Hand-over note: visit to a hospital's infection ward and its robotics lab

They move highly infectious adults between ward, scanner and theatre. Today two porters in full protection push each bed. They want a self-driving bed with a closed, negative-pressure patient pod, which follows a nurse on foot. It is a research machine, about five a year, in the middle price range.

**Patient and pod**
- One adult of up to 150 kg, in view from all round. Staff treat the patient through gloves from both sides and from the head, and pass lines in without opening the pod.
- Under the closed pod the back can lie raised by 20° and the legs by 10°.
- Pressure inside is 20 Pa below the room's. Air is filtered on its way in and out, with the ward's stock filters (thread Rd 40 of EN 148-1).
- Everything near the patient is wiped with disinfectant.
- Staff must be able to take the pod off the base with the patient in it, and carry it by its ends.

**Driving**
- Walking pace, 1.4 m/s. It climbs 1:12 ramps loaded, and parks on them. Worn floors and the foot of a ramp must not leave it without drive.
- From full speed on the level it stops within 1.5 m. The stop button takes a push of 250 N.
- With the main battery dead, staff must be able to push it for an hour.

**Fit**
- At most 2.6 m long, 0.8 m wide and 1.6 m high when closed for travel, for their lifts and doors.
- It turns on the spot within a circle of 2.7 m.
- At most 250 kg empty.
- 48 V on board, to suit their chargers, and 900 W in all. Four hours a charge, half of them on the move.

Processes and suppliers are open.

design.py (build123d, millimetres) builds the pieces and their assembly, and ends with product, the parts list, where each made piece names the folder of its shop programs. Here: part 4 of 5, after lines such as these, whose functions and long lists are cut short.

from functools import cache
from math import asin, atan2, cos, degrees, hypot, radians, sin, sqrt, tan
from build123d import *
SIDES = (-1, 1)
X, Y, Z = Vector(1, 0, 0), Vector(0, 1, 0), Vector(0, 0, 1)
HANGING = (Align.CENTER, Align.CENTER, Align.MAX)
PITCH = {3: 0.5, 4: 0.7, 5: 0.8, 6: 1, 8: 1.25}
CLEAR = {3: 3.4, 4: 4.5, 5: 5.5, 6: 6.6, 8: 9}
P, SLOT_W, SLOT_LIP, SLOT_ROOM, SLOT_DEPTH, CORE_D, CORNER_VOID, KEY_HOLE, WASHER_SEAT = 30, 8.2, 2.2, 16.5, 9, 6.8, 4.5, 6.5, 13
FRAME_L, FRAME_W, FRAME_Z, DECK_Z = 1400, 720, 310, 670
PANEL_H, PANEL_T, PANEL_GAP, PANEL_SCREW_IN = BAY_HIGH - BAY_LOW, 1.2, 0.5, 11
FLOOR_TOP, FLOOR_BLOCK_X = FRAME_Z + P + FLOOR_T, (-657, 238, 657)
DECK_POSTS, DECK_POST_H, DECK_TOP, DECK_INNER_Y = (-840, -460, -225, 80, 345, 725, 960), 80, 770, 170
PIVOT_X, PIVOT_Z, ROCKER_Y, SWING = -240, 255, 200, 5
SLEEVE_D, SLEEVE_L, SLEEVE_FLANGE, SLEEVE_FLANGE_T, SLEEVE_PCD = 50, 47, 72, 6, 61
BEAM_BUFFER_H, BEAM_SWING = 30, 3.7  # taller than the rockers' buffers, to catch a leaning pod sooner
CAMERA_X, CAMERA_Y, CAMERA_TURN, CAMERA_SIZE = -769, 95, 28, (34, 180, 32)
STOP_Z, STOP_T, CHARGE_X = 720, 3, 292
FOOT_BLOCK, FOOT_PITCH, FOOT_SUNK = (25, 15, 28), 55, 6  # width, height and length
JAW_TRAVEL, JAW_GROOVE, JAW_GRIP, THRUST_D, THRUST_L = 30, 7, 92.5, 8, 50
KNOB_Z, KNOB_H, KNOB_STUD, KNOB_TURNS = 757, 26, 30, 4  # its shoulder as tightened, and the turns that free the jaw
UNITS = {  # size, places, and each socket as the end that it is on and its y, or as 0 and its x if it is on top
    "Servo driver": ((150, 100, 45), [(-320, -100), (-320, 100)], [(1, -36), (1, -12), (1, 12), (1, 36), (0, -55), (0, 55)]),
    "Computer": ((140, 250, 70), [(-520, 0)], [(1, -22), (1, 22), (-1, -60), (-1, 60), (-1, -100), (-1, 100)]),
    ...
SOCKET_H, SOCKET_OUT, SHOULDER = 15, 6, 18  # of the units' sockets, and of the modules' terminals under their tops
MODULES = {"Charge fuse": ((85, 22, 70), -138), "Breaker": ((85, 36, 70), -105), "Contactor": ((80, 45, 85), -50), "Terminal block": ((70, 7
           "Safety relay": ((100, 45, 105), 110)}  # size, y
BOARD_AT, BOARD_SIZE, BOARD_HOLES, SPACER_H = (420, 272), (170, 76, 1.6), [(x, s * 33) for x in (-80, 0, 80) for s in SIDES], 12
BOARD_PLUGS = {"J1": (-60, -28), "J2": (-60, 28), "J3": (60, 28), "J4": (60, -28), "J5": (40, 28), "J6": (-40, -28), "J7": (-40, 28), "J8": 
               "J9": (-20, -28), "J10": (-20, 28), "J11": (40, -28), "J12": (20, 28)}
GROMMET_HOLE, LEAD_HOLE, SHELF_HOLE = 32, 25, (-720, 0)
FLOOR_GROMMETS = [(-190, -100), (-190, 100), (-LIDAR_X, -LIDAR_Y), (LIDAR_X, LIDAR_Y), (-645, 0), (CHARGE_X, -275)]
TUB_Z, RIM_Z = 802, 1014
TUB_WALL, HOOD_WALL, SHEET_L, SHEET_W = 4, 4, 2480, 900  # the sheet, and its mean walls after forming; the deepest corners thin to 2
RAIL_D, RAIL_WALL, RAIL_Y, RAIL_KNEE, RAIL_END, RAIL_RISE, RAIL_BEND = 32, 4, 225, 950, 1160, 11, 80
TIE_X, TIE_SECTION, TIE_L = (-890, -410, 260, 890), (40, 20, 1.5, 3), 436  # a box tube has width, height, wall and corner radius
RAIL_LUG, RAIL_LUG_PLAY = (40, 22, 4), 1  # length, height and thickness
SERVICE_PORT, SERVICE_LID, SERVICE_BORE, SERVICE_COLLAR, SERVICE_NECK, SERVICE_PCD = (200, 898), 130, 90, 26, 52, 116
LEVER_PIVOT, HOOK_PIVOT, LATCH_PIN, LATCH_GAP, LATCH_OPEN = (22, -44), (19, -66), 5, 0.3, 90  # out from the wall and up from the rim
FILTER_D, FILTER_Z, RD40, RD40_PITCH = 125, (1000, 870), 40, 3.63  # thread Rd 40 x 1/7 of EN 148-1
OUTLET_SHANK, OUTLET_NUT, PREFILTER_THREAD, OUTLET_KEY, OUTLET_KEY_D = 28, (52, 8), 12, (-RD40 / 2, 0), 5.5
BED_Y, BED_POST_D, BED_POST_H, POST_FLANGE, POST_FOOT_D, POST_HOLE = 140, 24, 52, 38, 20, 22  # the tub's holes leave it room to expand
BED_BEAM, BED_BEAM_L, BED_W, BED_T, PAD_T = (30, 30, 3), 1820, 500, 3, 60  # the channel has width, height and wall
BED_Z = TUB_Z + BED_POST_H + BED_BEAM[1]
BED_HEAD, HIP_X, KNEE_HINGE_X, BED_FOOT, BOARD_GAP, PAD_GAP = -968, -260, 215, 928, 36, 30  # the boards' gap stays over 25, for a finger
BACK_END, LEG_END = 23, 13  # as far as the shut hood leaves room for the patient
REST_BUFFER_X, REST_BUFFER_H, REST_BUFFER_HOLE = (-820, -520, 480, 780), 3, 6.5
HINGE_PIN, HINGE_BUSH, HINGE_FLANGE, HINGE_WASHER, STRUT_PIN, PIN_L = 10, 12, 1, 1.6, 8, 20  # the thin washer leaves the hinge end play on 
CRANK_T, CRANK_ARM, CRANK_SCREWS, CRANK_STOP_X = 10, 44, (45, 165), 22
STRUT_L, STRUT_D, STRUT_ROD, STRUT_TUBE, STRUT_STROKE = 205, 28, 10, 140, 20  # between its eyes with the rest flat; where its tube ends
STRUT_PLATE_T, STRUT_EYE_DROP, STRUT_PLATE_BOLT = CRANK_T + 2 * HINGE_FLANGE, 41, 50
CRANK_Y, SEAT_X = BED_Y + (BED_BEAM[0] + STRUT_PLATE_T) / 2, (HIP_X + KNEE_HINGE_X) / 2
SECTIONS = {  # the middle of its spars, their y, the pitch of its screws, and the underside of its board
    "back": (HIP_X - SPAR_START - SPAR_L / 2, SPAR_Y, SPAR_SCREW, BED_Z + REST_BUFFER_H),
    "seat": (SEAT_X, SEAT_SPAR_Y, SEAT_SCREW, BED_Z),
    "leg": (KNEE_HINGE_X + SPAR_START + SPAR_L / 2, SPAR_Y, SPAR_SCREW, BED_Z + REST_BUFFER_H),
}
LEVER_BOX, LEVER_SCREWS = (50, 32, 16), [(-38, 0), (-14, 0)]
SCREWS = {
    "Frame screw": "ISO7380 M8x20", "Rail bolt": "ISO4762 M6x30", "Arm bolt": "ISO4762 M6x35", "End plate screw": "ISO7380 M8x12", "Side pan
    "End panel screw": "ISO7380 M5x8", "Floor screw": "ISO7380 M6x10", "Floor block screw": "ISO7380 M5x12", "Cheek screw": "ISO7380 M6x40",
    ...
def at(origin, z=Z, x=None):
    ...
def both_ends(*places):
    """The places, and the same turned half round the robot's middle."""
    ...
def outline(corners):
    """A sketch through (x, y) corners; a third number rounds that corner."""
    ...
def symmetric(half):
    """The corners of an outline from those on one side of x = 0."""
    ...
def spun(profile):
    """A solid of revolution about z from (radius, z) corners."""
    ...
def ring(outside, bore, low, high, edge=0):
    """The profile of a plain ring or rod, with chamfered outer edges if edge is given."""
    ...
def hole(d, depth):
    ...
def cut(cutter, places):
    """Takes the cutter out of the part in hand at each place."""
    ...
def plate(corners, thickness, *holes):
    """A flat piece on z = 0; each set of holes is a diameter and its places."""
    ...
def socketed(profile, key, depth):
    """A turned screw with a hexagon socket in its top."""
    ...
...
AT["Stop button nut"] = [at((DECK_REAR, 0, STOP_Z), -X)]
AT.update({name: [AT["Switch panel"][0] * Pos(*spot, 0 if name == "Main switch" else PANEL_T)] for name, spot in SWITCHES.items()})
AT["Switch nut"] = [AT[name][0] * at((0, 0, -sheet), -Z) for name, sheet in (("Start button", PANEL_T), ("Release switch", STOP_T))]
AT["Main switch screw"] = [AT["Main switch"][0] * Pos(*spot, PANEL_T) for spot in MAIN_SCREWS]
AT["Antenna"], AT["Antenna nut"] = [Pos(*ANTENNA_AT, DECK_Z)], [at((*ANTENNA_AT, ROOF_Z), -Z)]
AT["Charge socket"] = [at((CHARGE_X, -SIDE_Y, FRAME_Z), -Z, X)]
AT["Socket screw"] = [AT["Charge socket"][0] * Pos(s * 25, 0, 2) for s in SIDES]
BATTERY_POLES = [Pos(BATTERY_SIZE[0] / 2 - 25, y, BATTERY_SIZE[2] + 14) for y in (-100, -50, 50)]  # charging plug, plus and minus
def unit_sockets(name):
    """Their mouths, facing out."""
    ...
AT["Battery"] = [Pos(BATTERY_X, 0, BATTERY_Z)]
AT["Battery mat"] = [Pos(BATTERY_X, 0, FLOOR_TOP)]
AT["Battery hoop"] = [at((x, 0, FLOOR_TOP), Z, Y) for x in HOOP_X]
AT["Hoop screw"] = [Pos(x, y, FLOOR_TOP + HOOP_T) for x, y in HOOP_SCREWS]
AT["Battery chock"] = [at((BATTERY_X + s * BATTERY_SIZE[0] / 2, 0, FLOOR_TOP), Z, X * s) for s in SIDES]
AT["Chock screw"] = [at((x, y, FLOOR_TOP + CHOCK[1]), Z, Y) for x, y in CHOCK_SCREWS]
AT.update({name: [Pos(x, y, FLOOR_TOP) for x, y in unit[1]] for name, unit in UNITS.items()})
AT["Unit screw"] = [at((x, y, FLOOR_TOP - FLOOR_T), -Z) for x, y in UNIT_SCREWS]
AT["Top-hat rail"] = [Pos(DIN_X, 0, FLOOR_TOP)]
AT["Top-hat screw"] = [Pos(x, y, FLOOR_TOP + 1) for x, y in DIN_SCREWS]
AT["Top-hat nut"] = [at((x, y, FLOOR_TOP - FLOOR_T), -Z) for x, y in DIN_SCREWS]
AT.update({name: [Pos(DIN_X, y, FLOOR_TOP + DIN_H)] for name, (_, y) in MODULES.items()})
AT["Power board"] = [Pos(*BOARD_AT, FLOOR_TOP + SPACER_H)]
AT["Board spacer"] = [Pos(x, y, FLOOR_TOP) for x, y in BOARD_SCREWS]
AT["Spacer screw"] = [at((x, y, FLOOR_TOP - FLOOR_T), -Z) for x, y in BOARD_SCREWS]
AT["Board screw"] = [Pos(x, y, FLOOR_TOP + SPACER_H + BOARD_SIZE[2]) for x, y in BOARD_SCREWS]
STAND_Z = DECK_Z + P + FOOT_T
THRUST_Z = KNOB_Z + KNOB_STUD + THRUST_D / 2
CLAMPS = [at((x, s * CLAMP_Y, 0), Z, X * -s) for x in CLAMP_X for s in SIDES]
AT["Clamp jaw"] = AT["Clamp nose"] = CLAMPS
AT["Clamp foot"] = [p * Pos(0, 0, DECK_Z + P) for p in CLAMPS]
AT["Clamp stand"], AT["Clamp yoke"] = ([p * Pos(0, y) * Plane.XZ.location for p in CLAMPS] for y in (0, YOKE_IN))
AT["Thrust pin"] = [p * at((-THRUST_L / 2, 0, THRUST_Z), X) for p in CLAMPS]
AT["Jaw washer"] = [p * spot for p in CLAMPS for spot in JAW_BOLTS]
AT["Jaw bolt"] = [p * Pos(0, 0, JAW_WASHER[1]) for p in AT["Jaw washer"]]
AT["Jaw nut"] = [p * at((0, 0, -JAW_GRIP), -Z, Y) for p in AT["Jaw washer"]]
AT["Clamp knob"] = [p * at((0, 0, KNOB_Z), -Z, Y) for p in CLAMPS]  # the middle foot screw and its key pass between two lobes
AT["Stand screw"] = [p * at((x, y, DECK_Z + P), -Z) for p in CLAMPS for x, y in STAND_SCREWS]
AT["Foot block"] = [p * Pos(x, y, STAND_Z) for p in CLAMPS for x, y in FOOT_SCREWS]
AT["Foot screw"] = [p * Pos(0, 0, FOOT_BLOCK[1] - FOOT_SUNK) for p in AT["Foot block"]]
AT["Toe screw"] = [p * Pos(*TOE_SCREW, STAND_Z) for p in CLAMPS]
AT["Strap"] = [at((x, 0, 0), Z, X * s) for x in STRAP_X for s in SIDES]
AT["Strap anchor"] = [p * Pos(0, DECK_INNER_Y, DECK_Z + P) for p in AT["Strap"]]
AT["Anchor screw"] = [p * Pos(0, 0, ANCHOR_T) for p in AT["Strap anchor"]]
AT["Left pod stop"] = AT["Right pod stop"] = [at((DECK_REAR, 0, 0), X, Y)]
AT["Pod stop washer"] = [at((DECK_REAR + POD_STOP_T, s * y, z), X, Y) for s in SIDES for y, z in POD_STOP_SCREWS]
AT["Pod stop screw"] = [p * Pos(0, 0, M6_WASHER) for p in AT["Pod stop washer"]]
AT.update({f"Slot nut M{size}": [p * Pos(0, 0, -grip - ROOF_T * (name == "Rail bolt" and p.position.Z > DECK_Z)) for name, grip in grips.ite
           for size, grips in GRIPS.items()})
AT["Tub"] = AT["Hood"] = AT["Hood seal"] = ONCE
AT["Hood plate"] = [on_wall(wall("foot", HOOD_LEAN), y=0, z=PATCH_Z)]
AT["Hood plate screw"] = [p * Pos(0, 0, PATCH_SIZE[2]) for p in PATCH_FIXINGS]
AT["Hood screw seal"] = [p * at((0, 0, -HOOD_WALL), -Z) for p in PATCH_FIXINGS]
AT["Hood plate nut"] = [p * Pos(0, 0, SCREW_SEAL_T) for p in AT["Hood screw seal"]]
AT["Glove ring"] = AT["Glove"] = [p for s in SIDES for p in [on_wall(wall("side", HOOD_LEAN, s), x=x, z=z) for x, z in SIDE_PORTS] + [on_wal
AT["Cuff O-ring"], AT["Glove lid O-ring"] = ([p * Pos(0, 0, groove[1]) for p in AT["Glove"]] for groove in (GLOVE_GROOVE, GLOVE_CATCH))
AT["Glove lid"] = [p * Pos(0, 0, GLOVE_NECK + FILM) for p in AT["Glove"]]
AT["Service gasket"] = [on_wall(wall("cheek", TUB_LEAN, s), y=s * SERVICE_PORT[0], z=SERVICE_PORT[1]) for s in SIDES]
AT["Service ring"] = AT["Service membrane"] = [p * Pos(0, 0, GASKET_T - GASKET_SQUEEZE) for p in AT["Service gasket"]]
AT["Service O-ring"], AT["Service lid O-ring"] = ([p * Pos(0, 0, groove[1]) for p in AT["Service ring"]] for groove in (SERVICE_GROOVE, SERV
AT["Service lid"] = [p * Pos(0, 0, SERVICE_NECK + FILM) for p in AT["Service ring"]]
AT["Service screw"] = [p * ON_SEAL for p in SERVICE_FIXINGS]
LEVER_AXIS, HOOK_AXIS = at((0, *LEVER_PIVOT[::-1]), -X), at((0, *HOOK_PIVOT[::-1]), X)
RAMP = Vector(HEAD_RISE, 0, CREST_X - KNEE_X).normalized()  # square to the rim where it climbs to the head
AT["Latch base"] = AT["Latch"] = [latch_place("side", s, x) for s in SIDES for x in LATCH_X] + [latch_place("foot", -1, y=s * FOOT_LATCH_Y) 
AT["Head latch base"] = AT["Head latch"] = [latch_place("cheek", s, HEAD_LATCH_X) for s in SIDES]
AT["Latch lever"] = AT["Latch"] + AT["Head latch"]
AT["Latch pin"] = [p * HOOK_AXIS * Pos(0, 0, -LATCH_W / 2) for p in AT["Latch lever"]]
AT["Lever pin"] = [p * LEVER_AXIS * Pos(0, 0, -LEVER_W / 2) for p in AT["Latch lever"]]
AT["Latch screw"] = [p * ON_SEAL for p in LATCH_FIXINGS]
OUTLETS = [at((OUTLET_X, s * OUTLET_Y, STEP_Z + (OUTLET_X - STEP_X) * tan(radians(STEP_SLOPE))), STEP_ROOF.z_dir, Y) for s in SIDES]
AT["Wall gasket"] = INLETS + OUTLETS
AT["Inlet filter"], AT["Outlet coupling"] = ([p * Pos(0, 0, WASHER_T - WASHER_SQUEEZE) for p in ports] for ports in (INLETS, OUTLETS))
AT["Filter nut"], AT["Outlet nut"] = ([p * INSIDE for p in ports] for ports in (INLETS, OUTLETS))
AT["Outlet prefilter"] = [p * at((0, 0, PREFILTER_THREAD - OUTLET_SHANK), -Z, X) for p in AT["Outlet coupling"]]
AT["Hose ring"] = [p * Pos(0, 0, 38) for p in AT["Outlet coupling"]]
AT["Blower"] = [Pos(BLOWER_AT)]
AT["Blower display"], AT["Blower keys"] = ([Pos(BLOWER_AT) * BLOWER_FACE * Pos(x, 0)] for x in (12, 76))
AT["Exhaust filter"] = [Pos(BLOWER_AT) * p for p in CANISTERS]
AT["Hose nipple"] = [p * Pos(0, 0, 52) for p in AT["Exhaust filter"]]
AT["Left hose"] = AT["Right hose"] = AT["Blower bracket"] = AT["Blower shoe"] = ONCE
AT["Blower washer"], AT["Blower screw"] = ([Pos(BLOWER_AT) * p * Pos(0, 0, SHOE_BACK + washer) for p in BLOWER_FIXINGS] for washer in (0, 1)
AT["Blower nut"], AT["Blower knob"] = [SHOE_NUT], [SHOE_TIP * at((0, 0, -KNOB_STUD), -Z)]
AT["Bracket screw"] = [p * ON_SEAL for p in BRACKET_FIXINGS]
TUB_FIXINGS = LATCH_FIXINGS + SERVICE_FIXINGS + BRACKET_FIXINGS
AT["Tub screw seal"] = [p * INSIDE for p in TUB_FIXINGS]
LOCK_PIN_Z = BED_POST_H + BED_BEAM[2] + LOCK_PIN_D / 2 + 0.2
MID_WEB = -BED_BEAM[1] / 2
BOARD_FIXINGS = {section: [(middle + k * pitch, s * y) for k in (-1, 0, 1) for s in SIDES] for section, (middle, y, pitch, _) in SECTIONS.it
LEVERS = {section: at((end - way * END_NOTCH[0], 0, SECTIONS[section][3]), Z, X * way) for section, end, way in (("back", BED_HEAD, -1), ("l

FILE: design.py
# Each rest stands on two locking gas struts, which hold it both ways at any angle until its lever is squeezed, and lock again when that is let go. The heaviest patient puts
# 247 N m on the backrest, or 2.8 kN on a strut. Unlocked, the struts lift with 79 N m, and their oil lets the rest sink no faster than 10 degrees a second.
def crank_stop(travel):
    """Where a screw's head, 13 across, meets the beam's underside once the rest has risen by travel."""
    return -CRANK_STOP_X, (MID_WEB - 6.5 - CRANK_STOP_X * sin(radians(travel))) / cos(radians(travel))


def rest_crank(travel):
    """The hinge is at the origin; x points to the seat and y up."""
    tail, low = -CRANK_SCREWS[-1] - 11, -CRANK_ARM - 11
    return plate([(14, 14, 12), (11, low, 10), (-12, low, 10), (-36, -42, 15), (-80, -14, 60), (tail, -8, 6), (tail, 14, 6)], CRANK_T,
                 (HINGE_BUSH, [(0, 0)]), (STRUT_PIN + 0.1, [(0, -CRANK_ARM)]), (6, [(-d, REST_BUFFER_H) for d in CRANK_SCREWS]), (8, [crank_stop(travel)]))


def make_back_crank():
    return rest_crank(BACK_END)


def make_leg_crank():
    return rest_crank(LEG_END)


def make_hinge_bush():
    r = HINGE_BUSH / 2 + 0.02
    return spun([(HINGE_PIN / 2, -4), (r - 0.3, -4), (r, -3.5), (r, 0), (9, 0), (9, HINGE_FLANGE), (HINGE_PIN / 2, HINGE_FLANGE)])


def make_shoulder_screw(d, size, thread):
    """To ISO 7379; z = 0 is its shoulder."""
    r, (head, height) = d / 2 - 0.02, {8: (6.5, 5.5), 10: (8, 7)}[d]
    return socketed([(0, -thread), (size / 2 - 0.5, -thread), (size / 2, 0.5 - thread), (size / 2, 0), (r, 0), (r, PIN_L), (head, PIN_L), (head, PIN_L + height), (0, PIN_L + height)], d / 2, 0.6 * height)


STRUT_EYE_X = SEAT_X - HIP_X - sqrt(STRUT_L ** 2 - (CRANK_ARM - STRUT_EYE_DROP) ** 2)
STRUT_SOCKET = Pos(STRUT_L - 34, 0, 22)  # of the Bowden cable


def make_strut_plate():
    """It spaces beam and seat spar, and takes both struts of its side."""
    lobe, end = STRUT_EYE_X + 11, STRUT_PLATE_BOLT + 12
    return plate(symmetric([(lobe, -STRUT_EYE_DROP - 11, 10), (lobe, -14, 6), (end, -14, 4), (end, 14, 4)]), STRUT_PLATE_T,
                 (STRUT_PIN + 0.1, [(s * STRUT_EYE_X, -STRUT_EYE_DROP) for s in SIDES]), (CLEAR[8], [(s * STRUT_PLATE_BOLT, 0) for s in SIDES]))


def clevis(length, gap):
    """Its pin is on z, and it runs out along x."""
    with BuildPart() as fork:
        extrude(outline([(-9, -9, 8), (length, -9), (length, 9), (-9, 9, 8)]), PIN_L / 2 - 0.1, both=True)
        Box(36, 18, gap + 0.4, mode=Mode.SUBTRACT)
        cut(hole(STRUT_PIN + 0.1, PIN_L), [(0, 0, PIN_L / 2)])
    return fork.part


def make_strut_tube():
    r, gland = STRUT_D / 2, STRUT_TUBE - 12
    with BuildPart() as tube:
        add(clevis(25, STRUT_PLATE_T))
        with Locations(at((0, 0, 0), X)):
            add(spun([(0, 24), (r, 24, 4), (r, STRUT_TUBE, 2), (STRUT_ROD / 2 + 0.05, STRUT_TUBE), (STRUT_ROD / 2 + 0.05, gland), (r - 1.5, gland),
                      (r - 1.5, gland - 10 - STRUT_STROKE), (0, gland - 10 - STRUT_STROKE)]))
    return tube.part


def make_strut_rod():
    """With its piston, and the release head that opens the piston's valve."""
    piston, head = STRUT_TUBE - 21 - STRUT_STROKE, 46
    with BuildPart() as rod:
        with Locations(at((STRUT_L, 0, 0), Z, -X)):
            add(clevis(head, CRANK_T))
        with Locations(STRUT_SOCKET):
            Cylinder(4, 14, align=HANGING)
        with Locations(at((0, 0, 0), X)):
            add([spun(ring(STRUT_D - 3.1, 0, piston, piston + 10)), spun(ring(STRUT_ROD, 0, piston, STRUT_L - head + 1))])
    return rod.part


def make_lever_housing():
    """It hangs under the board, whose edge is x = 0; the handle's pin crosses its fork."""
    length, width, height = LEVER_BOX
    with BuildPart() as housing:
        extrude(Plane.XZ * outline([(-length, 0), (-length, -height, 2), (16, -height, 7), (16, 0, 7)]), width / 2, both=True)
        with Locations((10, 0)):
            Box(20, 12.2, height, align=HANGING, mode=Mode.SUBTRACT)
        with Locations(at((8, 0, -height / 2), Y)):
            Cylinder(2, width)
        cut(hole(4, 9), LEVER_SCREWS)
    return housing.part


def make_lever_handle():
    """It stands in the pad's notch, under the pad's top, and is squeezed toward it."""
    with BuildPart() as handle:
        extrude(Plane.XZ * outline([(3, -14, 4), (13, -14, 4), (13, 4), (21, 34), (15, 34), (3, 2)]), 6, both=True)
        extrude(Plane.XZ * outline([(14, 30, 2), (21, 30, 2), (26, 56, 3), (19, 56, 3)]), 22, both=True)
        cut(hole(4.1, 12), [at((8, 6, -LEVER_BOX[2] / 2), Y)])
    return handle.part


def across(place, spot, out):
    """From a spot in the plane of the cranks: a place that faces away from the bed's middle and lies so far out, or toward it if out is negative."""
    way = Y if place.position.Y * out > 0 else -Y
    return at((place * Pos(spot)).position + way * abs(out), way, X)


BED_POSTS = [(x, s * BED_Y) for x in TIE_X for s in SIDES]
AT["Rail half"] = both_ends(Location())
AT["Rail tie"] = [Pos(x, 0, TUB_Z) for x in TIE_X]
AT["Rail lug"] = [at((DECK_POSTS[-2] + k * (P / 2 + RAIL_LUG_PLAY), s * RAIL_Y, DECK_TOP), Y * -k, X * k) * Pos(0, 0, -RAIL_LUG[2] / 2) for k in SIDES for s in SIDES]
AT["Tub bolt"] = [at((x, y, TUB_Z - TIE_SECTION[2]), -Z) for x, y in BED_POSTS]

AT["Sealing washer"] = [Pos(x, y, TUB_Z + TUB_WALL) for x, y in BED_POSTS]
AT["Bed post"] = [Pos(x, y, TUB_Z) for x, y in BED_POSTS]
AT["Lock pin"] = [at((x, s * (BED_Y - BED_BEAM[0] / 2), TUB_Z + LOCK_PIN_Z), Y * -s, X) for x in (TIE_X[0], TIE_X[-1]) for s in SIDES]
AT["Left bed beam"], AT["Right bed beam"] = ([at((0, s * BED_Y, BED_Z), Z, Y * -s)] for s in SIDES)
AT["Rest buffer"] = [Pos(x, s * BED_Y, BED_Z) for x in REST_BUFFER_X for s in SIDES]
SPARS = {section: [at((middle, s * y, z), Z, Y * s) for s in SIDES] for section, (middle, y, _, z) in SECTIONS.items()}
AT["Spar"], AT["Seat spar"] = SPARS["back"] + SPARS["leg"], SPARS["seat"]
AT.update({f"{section.title()} {layer}": [Pos(0, 0, z + up)] for section, (*_, z) in SECTIONS.items() for layer, up in (("board", 0), ("pad", BED_T))})
AT["Belt"] = [Pos(middle, 0, z + BED_T) for middle, *_, z in SECTIONS.values()]
AT["Bed screw"] = [Pos(x, y, SECTIONS[section][3] + BED_T) for section, spots in BOARD_FIXINGS.items() for x, y in spots]
AT["Bed nut"] = [p * at((0, 0, -BED_T - BED_BEAM[2]), -Z) for p in AT["Bed screw"]]
AT["Lever housing"] = AT["Lever handle"] = list(LEVERS.values())
AT["Lever screw"] = [p * Pos(*spot, BED_T) for p in LEVERS.values() for spot in LEVER_SCREWS]
HINGES = [at((x, s * CRANK_Y, BED_Z + MID_WEB), Y * -way, X * way) for x, way in ((HIP_X, 1), (KNEE_HINGE_X, -1)) for s in SIDES]
SEAT_SIDES = [at((SEAT_X, s * CRANK_Y, BED_Z + MID_WEB), -Y, X) for s in SIDES]
FORK_FACE = STRUT_PLATE_T / 2 + BED_BEAM[2]
AT["Back crank"], AT["Leg crank"], AT["Strut plate"] = ([p * Pos(0, 0, -t / 2) for p in places] for places, t in ((HINGES[:2], CRANK_T), (HINGES[2:], CRANK_T), (SEAT_SIDES, STRUT_PLATE_T)))
AT["Hinge bush"] = [across(p, (0, 0), s * CRANK_T / 2) for p in HINGES for s in SIDES]
AT["Hinge washer"], AT["Hinge nut"] = ([across(p, (0, 0), s * FORK_FACE) for p in HINGES] for s in SIDES)
AT["Spar screw"] = [across(p, (-d, REST_BUFFER_H), CRANK_T / 2 + BED_BEAM[2]) for p in HINGES for d in CRANK_SCREWS]
AT["Crank stop"] = [across(p, crank_stop(LEG_END if k > 1 else BACK_END), -CRANK_T / 2) for k, p in enumerate(HINGES)]
AT["Strut plate bolt"], AT["Strut plate nut"] = ([across(p, (k * STRUT_PLATE_BOLT, 0), s * FORK_FACE) for p in SEAT_SIDES for k in SIDES] for s in SIDES)
FIXED_EYES, CRANK_EYES = [p * Pos(k * STRUT_EYE_X, -STRUT_EYE_DROP) for k in SIDES for p in SEAT_SIDES], [p * Pos(0, -CRANK_ARM) for p in HINGES]
AT["Strut tube"] = AT["Strut rod"] = [at(a.position, Y * -SIDES[k % 2], b.position - a.position) for k, (a, b) in enumerate(zip(FIXED_EYES, CRANK_EYES))]
AT["Strut nut"] = [across(p, (0, 0), PIN_L / 2) for p in FIXED_EYES + CRANK_EYES]
AT["Hinge pin"], AT["Strut pin"] = ([p * at((0, 0, 0), -Z) for p in AT[nut]] for nut in ("Hinge nut", "Strut nut"))

TUB_OPENINGS = [(SERVICE_BORE, AT["Service gasket"]), (RD40 + 0.5, AT["Wall gasket"])]
TUB_HOLES = [(CLEAR[4], TUB_FIXINGS), (OUTLET_KEY_D, [p * Pos(OUTLET_KEY) for p in OUTLETS]), (POST_HOLE, [at((x, y, TUB_Z), -Z) for x, y in BED_POSTS])]


# ---------------------------------------------------------------- Naming copies
def named(*pieces, where=lambda p: True):
    """The copies of these pieces whose origin passes the test."""
    return [f"{piece}-{k + 1}" for piece in pieces for k, place in enumerate(AT[piece]) if where(place.position)]


def place_of(copy):
    piece, _, number = copy.rpartition("-")
    return AT[piece][int(number) - 1]


def nth(k, *pieces):
    """Of each piece, the copy with this index."""
    return [f"{piece}-{k + 1}" for piece in pieces]


def on_side(side, *pieces):
    return named(*pieces, where=lambda p: p.Y * side > 0)


def near(copy, reach, *pieces):
    return named(*pieces, where=lambda p: (p - place_of(copy).position).length < reach)


def made(name, material, finish):
    return {"folder": name.lower().replace(" ", "_"), "material": material, "finish": finish}


def bought(name, **more):
    return {"bought": name, **more}


def threads(size, depth, mouths=ONCE, male=False, pitch=None):
    return [{"male": male, "d": size, "pitch": pitch or PITCH[size], "from": p.position, "to": (p * Pos(0, 0, -depth)).position} for p in mouths]


def rd40(depth, mouths=ONCE, male=False):
    return threads(RD40, depth, mouths, male, RD40_PITCH)


def base_threads(name):
    return threads(4, 9, [at(spot, -Z) for spot in unit_screws(name)])


HANDS = ("left", "right")
CORNERS = [f"{end} {hand}" for end in ("front", "rear") for hand in HANDS]
CASTER_ON = ["left rocker", "right rocker", "rear beam", "rear beam"]
DAMPER_ON = CASTER_ON[:2] + CASTER_ON
LATCHES, LATCH_BASES = named("Latch", "Head latch"), named("Latch base", "Head latch base")
CHEEKS = ("Outer front cheek", "Outer rear cheek", "Inner front cheek", "Inner rear cheek")
MOTOR_FIXED = ("Motor case", "Motor stator", "Motor bearing", "Brake", "Encoder", "Motor cap")
CASTER_PARTS = ("Caster plate", "Caster fork", "Caster wheel", "Caster tyre")
HOOK_LIFTED, HOOD_LIFT, KNOB_END = 72, 350, 360 * (KNOB_Z - KNOB_H - STAND_Z - FOOT_BLOCK[1]) / PITCH[8]
RESTS, BED_BEAMS, CRANKS = ("backrest", "leg rest"), named("Left bed beam", "Right bed beam"), named("Back crank", "Leg crank")
END_POSTS = named("Bed post", where=lambda p: p.X < TIE_X[1] or p.X > TIE_X[2])


# ---------------------------------------------------------------- What moves
def bodies():
    moving = {"frame": named("Side rail")}
    for hand, s in zip(HANDS, SIDES):
        moving[f"{hand} rocker"] = on_side(s, "Rocker plate", *CHEEKS, "Cheek screw", "Front caster block", "Caster block bolt", "Pivot sleeve", "Sleeve screw", "Rocker bush",
                                           *MOTOR_FIXED, "Motor screw", "Reducer case", "Reducer bearing", "Reducer screw")
        moving[f"{hand} wheel"] = on_side(s, "Wheel hub", "Drive tyre", "Wheel bolt", "Reducer output", "Reducer plug")
        moving[f"{hand} rotor"] = on_side(s, "Motor rotor", "Reducer sun")
    moving["rear beam"] = named("Beam plate", "Beam cover", "Beam screw", "Cover screw", "Beam bush", "Rear caster block")
    for k, corner in enumerate(CORNERS):
        moving[CASTER_ON[k]] += near(f"Caster plate-{k + 1}", 60, "Caster plate", "Caster screw")
        moving[f"{corner} swivel"], moving[f"{corner} caster"] = nth(k, "Caster fork"), nth(k, "Caster wheel", "Caster tyre")
    for k, link in enumerate(DAMPER_ON):
        moving[link] += nth(k + len(DAMPER_ON), "Damper pin", "Damper spacer")
        moving[f"damper {k + 1}"], moving[f"damper rod {k + 1}"] = nth(k, "Damper body"), nth(k, "Damper rod")
    for k, latch in enumerate(LATCHES):
        moving[f"lever {k + 1}"], moving[f"latch {k + 1}"] = nth(k, "Latch lever", "Latch pin", "Lever pin"), [latch]
    for k, pin in enumerate(named("Thrust pin")):
        moving[f"knob {k + 1}"], moving[f"jaw {k + 1}"] = nth(k, "Clamp knob"), nth(k, "Clamp jaw", "Clamp nose") + near(pin, 120, "Thrust pin", "Jaw bolt", "Jaw washer", "Jaw nut")
    moving["hood"] = named("Hood", "Hood seal", "Hood plate", "Hood plate screw", "Hood screw seal", "Hood plate nut", "Glove ring", "Glove", "Cuff O-ring", "Glove lid O-ring", "Glove lid")
    for rest, section, beyond in zip(RESTS, ("Back", "Leg"), (lambda p: p.X < HIP_X + 1, lambda p: p.X > KNEE_HINGE_X - 1)):
        moving[rest] = named(f"{section} board", f"{section} pad", f"{section} crank") + named(
            "Spar", "Spar screw", "Hinge bush", "Crank stop", "Strut pin", "Strut nut", "Bed screw", "Bed nut", "Belt", "Lever housing", "Lever handle", "Lever screw", where=beyond)
    for k in range(len(CRANKS)):
        moving[f"strut {k + 1}"], moving[f"strut rod {k + 1}"] = nth(k, "Strut tube"), nth(k, "Strut rod")
    return moving


def hinge(name, on, place, axis=None, **more):
    return {"name": name, "type": "hinge", "on": on, "moves": name, "at": place.position, "axis": axis or Plane(place).z_dir, **more}


def latches(hook, lever=0):
    return {f"{name} {k + 1}": angle for k in range(len(LATCHES)) for name, angle in (("latch", hook), ("lever", lever))}


def swivels(angle):
    return {f"{corner} swivel": angle for corner in CORNERS}


def joints():
    tree = [hinge("rear beam", "frame", AT["Beam pin"][0], range=[-BEAM_SWING, BEAM_SWING])]
    for k, hand in enumerate(HANDS):
        tree += [hinge(f"{hand} rocker", "frame", AT["Pivot sleeve"][k], Y, range=[-SWING, SWING]),
                 hinge(f"{hand} wheel", f"{hand} rocker", AT["Wheel hub"][k], Y), hinge(f"{hand} rotor", f"{hand} rocker", AT["Motor rotor"][k], Y)]
    for k, corner in enumerate(CORNERS):
        tree += [hinge(f"{corner} swivel", CASTER_ON[k], AT["Caster fork"][k]), hinge(f"{corner} caster", f"{corner} swivel", AT["Caster wheel"][k])]
    for k, place in enumerate(AT["Damper body"]):
        tree += [hinge(f"damper {k + 1}", "frame", place), {**hinge(f"damper rod {k + 1}", f"damper {k + 1}", place, Plane(place).x_dir), "type": "slide"}]
    for k, latch in enumerate(LATCHES):
        tree += [hinge(f"lever {k + 1}", "frame", place_of(latch) * LEVER_AXIS, range=[0, LATCH_OPEN], after={f"latch {k + 1}": LATCH_OPEN}),
                 hinge(f"latch {k + 1}", f"lever {k + 1}", place_of(latch) * HOOK_AXIS, range=[0, LATCH_OPEN], holds_by=[latch, "Hood seal-1"])]
    for k, place in enumerate(AT["Clamp knob"]):
        tree += [{**hinge(f"knob {k + 1}", "frame", place, range=[0, KNOB_END], pitch=PITCH[8]), "type": "screw"},
                 {**hinge(f"jaw {k + 1}", "frame", CLAMPS[k] * Pos(0, 0, THRUST_Z), Y * SIDES[k % 2], range=[0, JAW_TRAVEL], after={f"knob {k + 1}": 360 * KNOB_TURNS},
                          holds_by=nth(k, "Clamp knob", "Thrust pin")), "type": "slide"}]
    for k, place in enumerate(AT["Strut tube"]):
        tree += [hinge(f"strut {k + 1}", "frame", place),
                 {**hinge(f"strut rod {k + 1}", f"strut {k + 1}", place, Plane(place).x_dir, holds_by=nth(k, "Strut tube", "Strut rod")), "type": "slide"}]
    # Two people lift the hood right off
    return tree + [{**hinge("hood", "frame", Pos(0, 0, RIM_Z), range=[0, HOOD_LIFT], after=latches(LATCH_OPEN), loose=True), "type": "slide"},
                   hinge("backrest", "frame", HINGES[0], Y, range=[0, BACK_END], holds_by=nth(0, "Strut tube", "Strut rod")),
                   hinge("leg rest", "frame", HINGES[2], -Y, range=[0, LEG_END], holds_by=nth(2, "Strut tube", "Strut rod"))]


def joins():
    pairs = lambda a, b, how: [[p, q, how] for p, q in zip(named(a) if isinstance(a, str) else a, named(b) if isinstance(b, str) else b)]
    panel_bars = ("Side rail", "Top rail", "Corner post", "Middle post")
    return [*([block, f"{bar}-{k + 1}", "snap"] for block in named("Panel block") for bar in panel_bars for k in range(len(AT[bar])) if in_bar(bar, k, place_of(block) * Pos(0, PANEL_SCREW_IN + 4))),
            *([block, f"Inner rail-{k % 2 + 1}", "snap"] for k, block in enumerate(named("Floor block"))),
            *pairs("End cap", "Camera arm", "press"),  # its ribbed peg is drawn plain
            *pairs("Finger pull", named("Middle panel", "Front panel"), "snap"),
            *([bush, sleeve, "press"] for sleeve in named("Pivot sleeve") for bush in near(sleeve, SLEEVE_L, "Rocker bush")), *pairs("Beam bush", "Beam plate", "press"),
            *pairs("Drive tyre", "Wheel hub", "glue"),  # a wheel maker casts it onto the primed hub
            *([module, "Top-hat rail-1", "clamp"] for module in named(*MODULES)),  # each has a spring latch and comes off upward
            ["Battery mat-1", "Floor-1", "glue"],
            # The straps are drawn tight by their cam buckles
            *([strap, bar, "tie"] for k, strap in enumerate(named("Strap")) for bar in (f"Strap anchor-{k + 1}", f"Rail half-{1 + (place_of(strap).position.X < 0)}")),
            ["Rail half-1", "Rail half-2", "weld"], *([f"Rail tie-{k + 1}", f"Rail half-{1 + (x < 0)}", "weld"] for k, x in enumerate(TIE_X)),  # TIG
            *([lug, "Rail half-1", "weld"] for lug in named("Rail lug")),
            *([ring_, "Hood-1", "glue"] for ring_ in named("Glove ring")), *([nut, "Tub-1", "glue"] for nut in named("Filter nut")),
            # Gloves, membranes and their O-rings are drawn as stretched over their necks
            *pairs("Glove", "Glove ring", "press"), *pairs("Cuff O-ring", "Glove", "press"), *pairs("Glove lid O-ring", "Glove", "press"), *pairs("Glove lid", "Glove lid O-ring", "snap"),
            *pairs("Service membrane", "Service ring", "press"), *pairs("Service O-ring", "Service membrane", "press"), *pairs("Service lid O-ring", "Service membrane", "press"),
            *pairs("Service lid", "Service lid O-ring", "snap"),
            *([bush, crank, "press"] for crank in CRANKS for bush in near(crank, P, "Hinge bush")), *pairs("Lock pin", END_POSTS, "snap"),
            *([buffer, BED_BEAMS[k % 2], "snap"] for k, buffer in enumerate(named("Rest buffer"))),
            *pairs("Latch pin", "Latch lever", "glue"), *pairs("Lever pin", "Latch lever", "glue"), *pairs("Thrust pin", "Clamp jaw", "glue"),
            *(join for part, how in (("Outlet coupling", "press"), ("Hose nipple", "press"), ("Hose ring", "clamp")) for join in pairs(part, named("Left hose", "Right hose"), how)),
            *pairs(named("Back pad", "Seat pad", "Leg pad"), named("Back board", "Seat board", "Leg board"), "glue")]  # hook-and-loop tape, so that they come off for cleaning


# ---------------------------------------------------------------- Order of assembly
def put(copies, way=None, travel=60):
    return [{"put": [copies] if isinstance(copies, str) else copies, **({"from": way, "travel": travel} if way else {})}]


def each(copies, way=Z, travel=45):
    """Steps that bring each copy in along a way of its own coordinates; those with the same way come together."""
    ways = {}
    for copy in copies:
        place = place_of(copy)
        ways.setdefault(tuple(round(v, 5) + 0.0 for v in (place * Pos(way)).position - place.position), []).append(copy)
    return [{"put": together, "from": way, "travel": travel} for way, together in ways.items()]


def by_path(copies, *moves):
    """The moves lead from the place outward."""
    return [{"put": copies, "path": list(moves)}]


def group(name, steps, way=None, travel=60):
    return [{"group": name, "steps": steps}] + put("@" + name, way, travel)


def nuts_in(bar):
    piece, _, number = bar.rpartition("-")
    return [nut for nut in named("Slot nut M5", "Slot nut M6") if in_bar(piece, int(number) - 1, place_of(nut))]


def slid(bars, way=None, travel=2000, nuts=True):
    """Each bar gets its slot nuts and end screws, and then slides along the slot that takes their heads."""
    steps = []
    for bar in bars:
        piece, _, number = bar.rpartition("-")
        screws = [s for s in named("Frame screw") if in_bar(piece, int(number) - 1, place_of(s) * Pos(0, 0, -10))]
        fitting = (put(nuts_in(bar), Plane(place_of(bar)).z_dir, BARS[piece][1]) if nuts and nuts_in(bar) else []) + each(screws)
        steps += group(bar.lower(), put(bar) + fitting, way, travel) if fitting else put(bar, way, travel)
    return steps


def caster_steps(k):
    screws = near(f"Caster plate-{k + 1}", 60, "Caster screw")
    return put(nth(k, *CASTER_PARTS), -Z) + by_path(screws[::2], Z * -17, Y * -90) + by_path(screws[1::2], Z * -17, Y * 90)


def rocker_steps(k, s):
    out = Y * s
    return (put(nth(k, "Rocker plate")) + put(nth(k, *CHEEKS[:2]), out) + put(nth(k, *CHEEKS[2:]), -out) + each(on_side(s, "Cheek screw"))
            + group(f"{HANDS[k]} sleeve", put(nth(k, "Pivot sleeve")) + each(on_side(s, "Rocker bush")), -Y) + each(on_side(s, "Sleeve screw"))
            + put(nth(k, "Reducer case", "Reducer sun", "Reducer bearing", "Reducer output", "Reducer plug"), out) + each(on_side(s, "Reducer screw"), travel=90)
            + put(on_side(s, *MOTOR_FIXED, "Motor rotor"), -out) + each(on_side(s, "Motor screw"), travel=200)
            + group(f"{HANDS[k]} drive wheel", put(nth(k, "Wheel hub")) + each(nth(k, "Drive tyre"), travel=80), out, 80) + each(on_side(s, "Wheel bolt"), travel=60)
            + put(nth(k, "Front caster block"), -Z) + each(on_side(s, "Caster block bolt"), travel=100) + caster_steps(k))


def running_gear_steps():
    front = put("Pivot shaft-1")
    for k, s in enumerate(SIDES):
        front += (put(nth(k, "Collar"), Y * s, 180) + put(nth(k, "Inner shaft block"), Y * s, 160) + group(f"{HANDS[k]} link", rocker_steps(k, s), Y * s, 300)
                  + put(nth(k, "Outer shaft block"), Y * s))
    front += put("Pivot plate-1", Z) + each(named("Shaft block screw", "Shaft set screw", "Collar screw"))
    rear = put("Beam block-1") + put("Beam pin-1", X, 140) + each(named("Pin set screw", "Thrust ring"))
    rear += group("front beam plate", put("Beam plate-1") + each(["Beam bush-1"]), -X) + put(named("Rear caster block"), -Z)
    rear += group("rear beam plate", put("Beam plate-2") + each(["Beam bush-2"]), X) + each(named("Beam screw", "Beam cover")) + each(named("Cover screw")) + caster_steps(2) + caster_steps(3)
    rear += group("beam mount", put("Beam mount-1") + put(named("Beam lug"), -Z) + each(named("Beam lug screw")), Z) + each(named("Beam block screw"))
    steps = put(named("Rocker lug", "Buffer", "Beam buffer"), -Z) + each(named("Rocker lug screw")) + group("front gear", front, -Z, 320) + group("rear gear", rear, -Z, 320) + each(named("Mount screw"))
    steps += each(named("Damper spacer"), travel=30)
    for k in range(len(DAMPER_ON)):
        steps += each(nth(k, "Damper body", "Damper rod"), travel=30)
    return steps + each(named("Damper pin"), travel=35)


def frame_steps():
    return (slid(["Bearer-1"]) + slid(named("Inner rail") + ["Bearer-2"], X) + slid(named("End rail"), Y, 800) + slid(named("Side rail"), X) + put(named("Sill"), Z)
            + each(named("Rail washer", where=lambda p: FRAME_Z < p.Z < DECK_Z)) + each(named("Rail bolt", where=lambda p: p.Z < DECK_Z)))

def cabinet_steps():
    floor = (put("Floor-1") + put(named(*GROMMETS, *UNITS, "Top-hat rail", "Board spacer"), Z) + each(named("Unit screw", "Top-hat screw", "Spacer screw"))
             + each(named("Top-hat nut")) + put(named(*MODULES), -Y, 400) + put("Power board-1", Z) + each(named("Board screw")))
    steps = (each(named("Floor block"), -Y, 20) + group("floor", floor, Z) + each(named("Floor screw", "Floor block screw"))
             + put(named("Battery mat", "Battery chock"), Z) + each(named("Chock screw")) + put("Battery-1", Z, 120)
             + put(named("Battery hoop"), Z, 200) + each(named("Hoop screw")))
    steps += slid(sorted(named("Corner post", "Middle post"), key=lambda post: place_of(post).position.X), X)
    top = slid(["Cross rail-1"]) + slid(named("Top rail") + named("Cross rail")[1:4], X)
    return steps + group("top frame", top, X, 1500) + group("roof", put("Roof-1") + put(named("Roof grommet", "Release grommet", "Antenna"), Z) + each(named("Antenna nut")), Z)


def deck_steps():
    deck = slid(["Deck inner rail-1"]) + slid(named("Deck end rail") + ["Deck inner rail-2"], Y, 800) + slid(named("Deck rail"), X, nuts=False)
    for copy in sorted(named("Deck post", "Rear deck post") + nuts_in("Deck rail-1") + nuts_in("Deck rail-2"), key=lambda c: place_of(c).position.X):
        deck += put(copy, X, 2000) if "nut" in copy else slid([copy], X)
    deck += slid(named("Cross rail")[4:] + named("Deck brace"), Z, 60)
    return (group("deck", deck, Z) + each(named("Rail washer", where=lambda p: p.Z > DECK_Z)) + each(named("Rail bolt", where=lambda p: p.Z > DECK_Z))
            + group("stop button", put("Stop plate-1") + each(named("Stop button")) + each(named("Stop button nut")), X)
            + group("release switch", put("Stop plate-2") + each(named("Release switch")) + each(["Switch nut-2"]), -Y) + each(named("Stop plate screw"))
            + each(named("Left pod stop", "Right pod stop", "Strap anchor")) + each(named("Pod stop washer")) + each(named("Pod stop screw", "Anchor screw")))


def closing_steps():
    steps = []
    for k, mount in enumerate(named("Lidar mount")):
        steps += group(mount.lower(), put(mount) + put(nth(k, "Lidar", "Lidar window"), -Z) + each(near(mount, 100, "Lidar screw")), -Z)
    steps += each(named("Lidar mount screw", "Charge socket")) + each(named("Socket screw"))
    for s in SIDES:
        for step in each(on_side(s, "Panel block"), -Y):
            steps += by_path(step["put"], Vector(step["from"]) * 10, Y * s * 80)
    switches = put("Switch panel-1") + each(named("Main switch"), -Z) + each(named("Start button", "Main switch screw")) + each(["Switch nut-1"])
    steps += group("switches", switches, Y, 90)
    steps += each(named("Side panel", "Middle panel", "Front panel", "Rear panel", "End plate")) + each(named("Side panel screw", "End panel screw", "End plate screw", "Finger pull"))
    steps += group("cameras", put("Camera shelf-1") + put(named("Camera", "Shelf grommet"), Z) + each(named("Camera screw")), -X, 80)
    steps += group("camera guard", slid(["Camera bar-1"]) + put(named("Camera arm"), X, 120) + each(named("End cap")), -Z)
    return steps + each(named("Rail washer", where=lambda p: p.Z < FRAME_Z)) + each(named("Arm bolt"))


def clamp_steps():
    """The noses follow once the pod lies on the deck."""
    steps = []
    for k, foot in enumerate(named("Clamp foot")):
        jaw = group(f"jaw {k + 1}", put(nth(k, "Clamp jaw")) + each(nth(k, "Thrust pin"), travel=60))
        clamp = (jaw + put(nth(k, "Clamp stand"), Y * SIDES[k % 2]) + put(nth(k, "Clamp yoke"), Y * -SIDES[k % 2], 90) + each(nth(k, "Clamp knob"), travel=90)
                 + put(foot, -Z) + each(near(foot, 80, "Stand screw")))
        steps += group(f"clamp {k + 1}", clamp, Z, 100)
    return steps + each(named("Foot block"), -Y) + each(named("Foot screw", "Toe screw"), travel=75)


def bed_steps():
    bed = put("Seat board-1")
    for k, (hand, s) in enumerate(zip(HANDS, SIDES)):
        side = put(BED_BEAMS[k]) + each(on_side(s, "Rest buffer")) + put(nth(k, "Strut plate"), Y * s)
        for crank, spar in zip(CRANKS[k::2], on_side(s, "Spar")):
            arm = put(crank) + each(near(crank, 50, "Hinge bush", "Crank stop")) + put(spar, Y * s) + each(near(crank, 200, "Spar screw"))
            side += group(crank.lower(), arm, Y * s)
        side += put(nth(k, "Seat spar"), Y * s) + each(on_side(s, "Hinge washer")) + each(on_side(s, "Hinge pin", "Strut plate bolt"), travel=70) + each(on_side(s, "Hinge nut", "Strut plate nut"))
        for strut in (k, k + 2):
            side += put(nth(strut, "Strut tube", "Strut rod"), -Z)
        bed += group(f"{hand} bed side", side + each(on_side(s, "Strut pin")) + each(on_side(s, "Strut nut")), -Z)
    for k, board in enumerate(named("Back board", "Leg board")):
        bed += group(board.lower(), put(board) + put(nth(k, "Lever housing", "Lever handle"), -Z, 80) + each(near(f"Lever housing-{k + 1}", 60, "Lever screw")), Z)
    bed += each(named("Bed screw"), travel=25) + [step for s in SIDES for step in by_path(on_side(s, "Bed nut"), Z * -12, Y * s * 80)]
    return bed + put(named("Back pad", "Seat pad", "Leg pad"), Z, 80) + [{"put": named("Belt"), "in_place": "threaded"}]


def pod_steps():
    tub = (put("Tub-1") + each(LATCH_BASES) + each(named("Tub screw seal", "Filter nut"), travel=20) + each(named("Latch screw", "Service gasket", "Wall gasket"), travel=20)
           + each(named("Service ring", "Inlet filter", "Outlet coupling", "Latch lever")) + each(named("Lever pin"), travel=42))
    tub += (each(named("Service screw", "Outlet nut", "Service membrane"), travel=30) + each(named("Outlet prefilter"), travel=30) + each(named("Service O-ring"))
            + each(named("Service lid O-ring")) + each(named("Service lid")))
    tub += group("blower bracket", put("Blower bracket-1") + by_path(named("Blower nut"), Z * 12, X * 60), X, 200) + each(named("Bracket screw"), travel=20)
    pod = group("carrying rail", put("Rail half-1") + put(named("Rail lug"), -Z) + put(named("Rail tie")[2:], -X, 950)
                + group("head rail", put("Rail half-2") + put(named("Rail tie")[:2], X, 950), -X))
    pod += group("tub", tub, Z, 250) + put(named("Sealing washer"), Z) + put(named("Bed post"), Z) + each(named("Tub bolt"))
    steps = group("pod", pod, Z, 200) + group("bed", bed_steps(), Z, 350)
    for k, pin in enumerate(named("Lock pin")):  # this way while the rests lie flat; raised, they lay the pins open
        steps += by_path([pin], Y * -60 * SIDES[k % 2], X * (HINGES[k].position.X - place_of(pin).position.X), Z * 120)
    for k, nose in enumerate(named("Clamp nose")):
        out, nuts = Y * SIDES[k % 2], near(f"Thrust pin-{k + 1}", 120, "Jaw nut")
        steps += [{"group": nose.lower(), "steps": put(nose) + put(nuts, Z, 30)}] + by_path(["@" + nose.lower()], out * -2, X * 70 * SIDES[k // 2], out * 160)
    steps += each(named("Jaw washer")) + each(named("Jaw bolt"), travel=110)
    blower = (put(named("Blower", "Blower display", "Blower keys")) + put("Blower shoe-1", -X) + each(named("Blower washer")) + each(named("Blower screw"), travel=60)
              + each(named("Exhaust filter")))
    steps += group("blower", blower, X, 200) + each(named("Blower knob"), travel=35) + each(named("Hose nipple"), travel=16)
    for k, hose in enumerate(named("Left hose", "Right hose")):
        steps += each(nth(k, "Hose ring"), travel=20) + [{"put": [hose], "in_place": "threaded"}]
    hood = (put("Hood-1") + each(named("Glove ring", "Hood plate")) + each(named("Glove", "Hood plate screw")) + each(named("Hood screw seal")) + each(named("Cuff O-ring", "Hood plate nut"))
            + each(named("Glove lid O-ring")) + each(named("Glove lid")) + [{"put": ["Hood seal-1"], "in_place": "wound"}])
    steps += [{"put": named("Strap"), "in_place": "tied"}] + group("hood", hood, Z, 200)
    for piece, up in (("Latch", Z), ("Head latch", RAMP)):
        for step in each(named(piece)):
            steps += by_path(step["put"], up * 5, (Vector(step["from"]) - up * up.dot(Vector(step["from"]))) * 80)
    return steps + each(named("Latch pin"), travel=72)


# ---------------------------------------------------------------- Cables; their ties in the cabinet are left out
SAME, END = "as at the corner before", "as at the cable's end"
SOCKET_Z = FLOOR_TOP + SOCKET_H


def cable(d, colour, start, end, *corners, on="frame", to="frame"):
    """A run between two sockets through these corners, each bent to four diameters. It lies on one body, but for its last bend and its end."""
    points = [start.position]
    for corner in corners:
        points.append(Vector(*({SAME: before, END: last}.get(v, v) for v, before, last in zip(corner, points[-1], end.position))))
    ways = [(b - a).normalized() for a, b in zip(points, points[1:] + [end.position])]
    through = [(points[0], ways[0])]
    for corner, a, b in zip(points[1:], ways, ways[1:]):
        lead = 4 * d * tan(radians(a.get_angle(b) / 2))
        through += [(corner - a * lead, a), (corner + b * lead, b)]
    through.append((end.position, ways[-1]))
    return {"d": d, "finish": f"{colour} rubber", "through": [[to if k >= len(through) - 3 else on, p, way] for k, (p, way) in enumerate(through)]}


def to_x(x):
    return x, SAME, SAME


def to_y(y):
    return SAME, y, SAME


def to_z(z):
    return SAME, SAME, z


def over(z):
    return to_z(z), (END, END, SAME)


def socket(name, number, copy=0):
    return AT[name][copy] * unit_sockets(name)[number]


def terminal(name, x, y):
    return AT[name][0] * Pos(x, y, MODULES[name][0][2] - SHOULDER)


def plug(name):
    return AT["Power board"][0] * Pos(*BOARD_PLUGS[name], BOARD_SIZE[2])


def cables():
    charge, plus, minus = (AT["Battery"][0] * p for p in BATTERY_POLES)
    feed = lambda y: terminal("Terminal block", -28.5, y)
    lidar = lambda k, x: AT["Lidar"][k] * Pos(x, 0, 10)
    relay = lambda x, y: terminal("Safety relay", x, y)
    button = lambda name, x=0: AT[name][0] * Pos(x, 0, -32)
    load, line = (AT["Main switch"][0] * p for p in MAIN_STUDS)
    inlet = lambda x: AT["Charge socket"][0] * Pos(x, -14, 12)
    link = (RELEASE_Z - STOP_Z) / 2
    to_roof = lambda y: (to_y(RELEASE_GROMMET[1] + y), to_x(RELEASE_GROMMET[0]))
    runs = [
        # 48 V
        cable(7, "orange", charge, terminal("Charge fuse", 32, 0), to_z(590), to_x(300), (400, END, SAME), to_x(END)),
        cable(7, "orange", terminal("Charge fuse", -32, 0), inlet(-4), to_z(520), to_y(FLOOR_GROMMETS[5][1]), to_x(END), to_z(END)),
        cable(7, "red", plus, terminal("Breaker", -32, 0), *over(570)),
        cable(7, "black", minus, feed(29), *over(570)),
        cable(7, "red", terminal("Breaker", 32, 0), line, to_z(END), to_y(100), (END, 220, SAME)),
        cable(7, "red", terminal("Contactor", 32, 14), load, to_z(END), to_y(100), (END, 220, SAME)),
        cable(7, "red", terminal("Contactor", -32, -12), feed(-27), *over(460)),
        cable(4, "red", terminal("Contactor", 25, 4), terminal("Terminal block", 25, -27), *over(450)),
        cable(9, "black", feed(-14), socket("Servo driver", 0, 0), to_z(430), to_x(470), to_y(-160), (390, SAME, SOCKET_Z), to_x(-150), (-205, END, SAME)),
        cable(9, "black", feed(-2), socket("Servo driver", 0, 1), to_z(430), to_x(470), to_y(160), (390, SAME, SOCKET_Z), to_x(-150), to_y(END)),
        cable(5, "black", feed(8), socket("Converter 12 V", 0), to_z(410), to_x(500), (SAME, END, END)),
        cable(5, "black", feed(17), socket("Converter 24 V", 0), to_z(410), to_x(500), (SAME, END, END)),
        # 12 V
        cable(5, "black", socket("Converter 12 V", 1), socket("Computer", 4), to_x(275), (SAME, -175, 395), (200, SAME, SOCKET_Z), to_x(-625), to_y(END)),
        cable(4, "black", socket("Converter 12 V", 2), socket("Router", 0), to_x(260), (SAME, 190, 395), (190, SAME, SOCKET_Z), to_x(-330), to_y(END)),
        # 24 V and the stop circuit
        cable(5, "black", socket("Converter 24 V", 1), plug("J1"), to_x(275), *over(405)),
        cable(4, "black", plug("J2"), lidar(0, -6), to_z(400), to_x(320), (280, 205, 372), to_x(END), to_y(END)),
        cable(4, "black", plug("J3"), lidar(1, 6), *over(400)),
        cable(4, "black", plug("J4"), relay(-30, 17), to_z(485), to_x(END), to_y(END)),
        cable(4, "yellow", plug("J5"), relay(26, 17), to_z(478), to_x(END), to_y(END)),
        cable(4, "brown", plug("J8"), terminal("Contactor", -25, -19), to_z(500), to_y(END), to_x(END)),
        cable(4, "yellow", terminal("Contactor", 25, -19), relay(25, -17), *over(475)),
        cable(5, "yellow", button("Stop button"), relay(46, 0), to_x(ROOF_GROMMET[0]), *over(600)),
        cable(4, "yellow", button("Start button"), relay(-30, 0), to_y(END), to_x(END)),
        cable(4, "yellow", relay(46, -17), inlet(5), to_z(490), to_y(FLOOR_GROMMETS[5][1]), to_x(END), to_z(END)),
        cable(4, "yellow", relay(-44, -17), socket("Servo driver", 3, 0), to_z(470), to_x(455), to_y(-147), (370, SAME, SOCKET_Z), to_x(-150), to_y(END)),
        cable(4, "yellow", relay(-44, 17), socket("Servo driver", 3, 1), to_z(470), to_y(175), (400, SAME, SOCKET_Z), to_x(-205), to_y(END)),
        # Brake release
        cable(4, "black", plug("J11"), socket("Standby battery", 0), to_z(510), to_y(-190), (515, END, 440), to_z(END)),
        cable(4, "black", button("Release switch", -4.5), socket("Standby battery", 1), *to_roof(-7), to_z(615), (530, 150, SAME), to_y(-150), (SAME, END, 440), to_z(END)),
        cable(5, "yellow", button("Release switch"), relay(-44, 0), *to_roof(0), *over(520)),
        cable(4, "white", Pos(0, 0, -link) * button("Release switch"), Pos(0, 0, link) * button("Stop button"), to_y(END)),
        cable(4, "white", button("Release switch", 4.5), plug("J12"), *to_roof(7), *over(500)),
        # Network
        cable(3, "black", socket("Router", 4), AT["Antenna"][0] * Pos(0, 0, -14), *over(560)),
        cable(5, "blue", socket("Router", 2), socket("Computer", 5), to_x(-625), to_y(END)),
        cable(5, "blue", socket("Router", 3), lidar(0, 6), to_x(END), (SAME, 200, 382), to_y(END)),
        cable(5, "blue", socket("Router", 1), lidar(1, -6), to_x(-330), (-270, 321, SAME), to_x(500), (580, SAME, 385), (END, END, SAME)),
    ]
    for k, (hand, s) in enumerate(zip(HANDS, SIDES)):
        (x, y), rocker, cap = FLOOR_GROMMETS[k], f"{hand} rocker", AT["Motor cap"][k] * CAP_SOCKETS
        usb = AT["Camera"][k] * Pos(CAMERA_SIZE[0] / 2 + 7, 0, CAMERA_SIZE[2] / 2)
        brake = [to_z(420), to_x(290), to_y(-190), (200, SAME, 385)] if s < 0 else [to_z(432), to_x(340), (200, 220, 385)]
        runs += [cable(8, "orange", socket("Servo driver", 1, k), AT["Motor case"][k] * POWER_SOCKET, (x + 4, y - 5, SAME), *over(272), to=rocker),
                 cable(5, "green", socket("Servo driver", 2, k), cap * Pos(7 * s, 0), (x - 4, y + 6, SAME), *over(230), to=rocker),
                 cable(4, "grey", plug(f"J{6 + k}"), cap * Pos(-7 * s, 0), *brake, to_x(x + 6), to_y(y + 6), *over(248), to=rocker),
                 cable(4, "yellow", plug(f"J{9 + k}"), socket("Servo driver", 5, k), to_z(450), to_x(245 - 6 * s), to_y(200 * s), to_x(END), to_y(END)),
                 cable(5, "violet", socket("Computer", k), socket("Servo driver", 4, k), to_x(END), to_z(460), to_y(END)),
                 cable(4, "black", socket("Computer", 2 + k), usb, to_x(FLOOR_GROMMETS[4][0]), to_y(4 * s), to_z(285), to_x(SHELF_HOLE[0]), to_z(END), (usb * Pos(25, 0)).position)]
    for k, rod in enumerate(AT["Strut rod"]):  # Bowden cables
        way, s = SIDES[k // 2], SIDES[k % 2]
        start, hinge_x = AT["Lever housing"][k // 2] * Pos(-LEVER_BOX[0], 8 * s * way, -LEVER_BOX[2] / 2), HINGES[k].position.X
        runs.append(cable(5, "grey", start, rod * STRUT_SOCKET, to_x(hinge_x + way * 300), (hinge_x + way * 60, SAME, END), (END, s * 80, SAME), on=RESTS[k // 2], to=f"strut rod {k + 1}"))
    return runs


def make_grommet(name, sheet):
    """A split grommet, drawn as it closes round the cables that it grips."""
    r, lip, middle = GROMMET_HOLE / 2, GROMMET_HOLE / 2 + 2, AT[name][0].position + Z * sheet / 2
    with BuildPart() as grommet:
        add(spun([(0, -2), (lip, -2), (lip, 0), (r, 0), (r, sheet), (lip, sheet), (lip, sheet + 2), (0, sheet + 2)]))
        for run in cables():
            for (_, a, u), (_, b, w) in zip(run["through"], run["through"][1:]):
                if (a.Z - middle.Z) * (b.Z - middle.Z) < 0 and hypot(b.X - middle.X, b.Y - middle.Y) < r:
                    way = Edge.make_line(a, b) if u == w else Edge.make_tangent_arc(a, u, b)
                    t = min((k / 500 for k in range(501)), key=lambda t: abs((way @ t).Z - middle.Z))
                    cut(spun(ring(run["d"], 0, -10, 10)), [at(way @ t - AT[name][0].position, way % t)])
    return grommet.part


if __name__ == "__main__":
    assembly = Compound(children=[
        *(AT["Side rail"] * make_bar("Side rail")),  # Side rail
        *(AT["End rail"] * make_bar("End rail")),  # End rail
        *(AT["Inner rail"] * make_bar("Inner rail")),  # Inner rail
        *(AT["Bearer"] * make_bar("Bearer")),  # Bearer
        *(AT["Sill"] * make_bar("Sill")),  # Sill
        *(AT["Corner post"] * make_bar("Corner post")),  # Corner post
        *(AT["Middle post"] * make_bar("Middle post")),  # Middle post
        *(AT["Top rail"] * make_bar("Top rail")),  # Top rail
        *(AT["Cross rail"] * make_bar("Cross rail")),  # Cross rail
        *(AT["Deck rail"] * make_bar("Deck rail")),  # Deck rail
        *(AT["Deck end rail"] * make_bar("Deck end rail")),  # Deck end rail
        *(AT["Deck inner rail"] * make_bar("Deck inner rail")),  # Deck inner rail
        *(AT["Deck post"] * make_bar("Deck post")),  # Deck post
        *(AT["Rear deck post"] * make_bar("Rear deck post")),  # Rear deck post
        *(AT["Deck brace"] * make_bar("Deck brace")),  # Deck brace
        *(AT["Camera arm"] * make_bar("Camera arm")),  # Camera arm
        *(AT["Camera bar"] * make_bar("Camera bar")),  # Camera bar

        *(AT["Frame screw"] * make_screw(SCREWS["Frame screw"])),  # Frame screw
        *(AT["Rail bolt"] * make_screw(SCREWS["Rail bolt"])),  # Rail bolt
        *(AT["Arm bolt"] * make_screw(SCREWS["Arm bolt"])),  # Arm bolt
        *(AT["Rail washer"] * make_washer()),  # Rail washer
        *(AT["Slot nut M5"] * make_slot_nut(5)),  # Slot nut M5
        *(AT["Slot nut M6"] * make_slot_nut(6)),  # Slot nut M6
        *(AT["End plate"] * make_end_plate()),  # End plate
        *(AT["End plate screw"] * make_screw(SCREWS["End plate screw"])),  # End plate screw
        *(AT["End cap"] * make_end_cap()),  # End cap
        *(AT["Side panel"] * make_side_panel()),  # Side panel
        *(AT["Switch panel"] * make_switch_panel()),  # Switch panel
        *(AT["Middle panel"] * make_middle_panel()),  # Middle panel
        *(AT["Front panel"] * make_front_panel()),  # Front panel
        *(AT["Rear panel"] * make_rear_panel()),  # Rear panel
        *(AT["Panel block"] * make_panel_block(PANEL_T + 1 - P / 2)),  # Panel block
        *(AT["Floor block"] * make_panel_block(-P / 2)),  # Floor block
        *(AT["Side panel screw"] * make_screw(SCREWS["Side panel screw"])),  # Side panel screw
        *(AT["End panel screw"] * make_screw(SCREWS["End panel screw"])),  # End panel screw
        *(AT["Finger pull"] * make_finger_pull()),  # Finger pull
        *(AT["Floor"] * make_floor()),  # Floor
        *(AT["Roof"] * make_roof()),  # Roof
        *(AT["Floor screw"] * make_screw(SCREWS["Floor screw"])),  # Floor screw
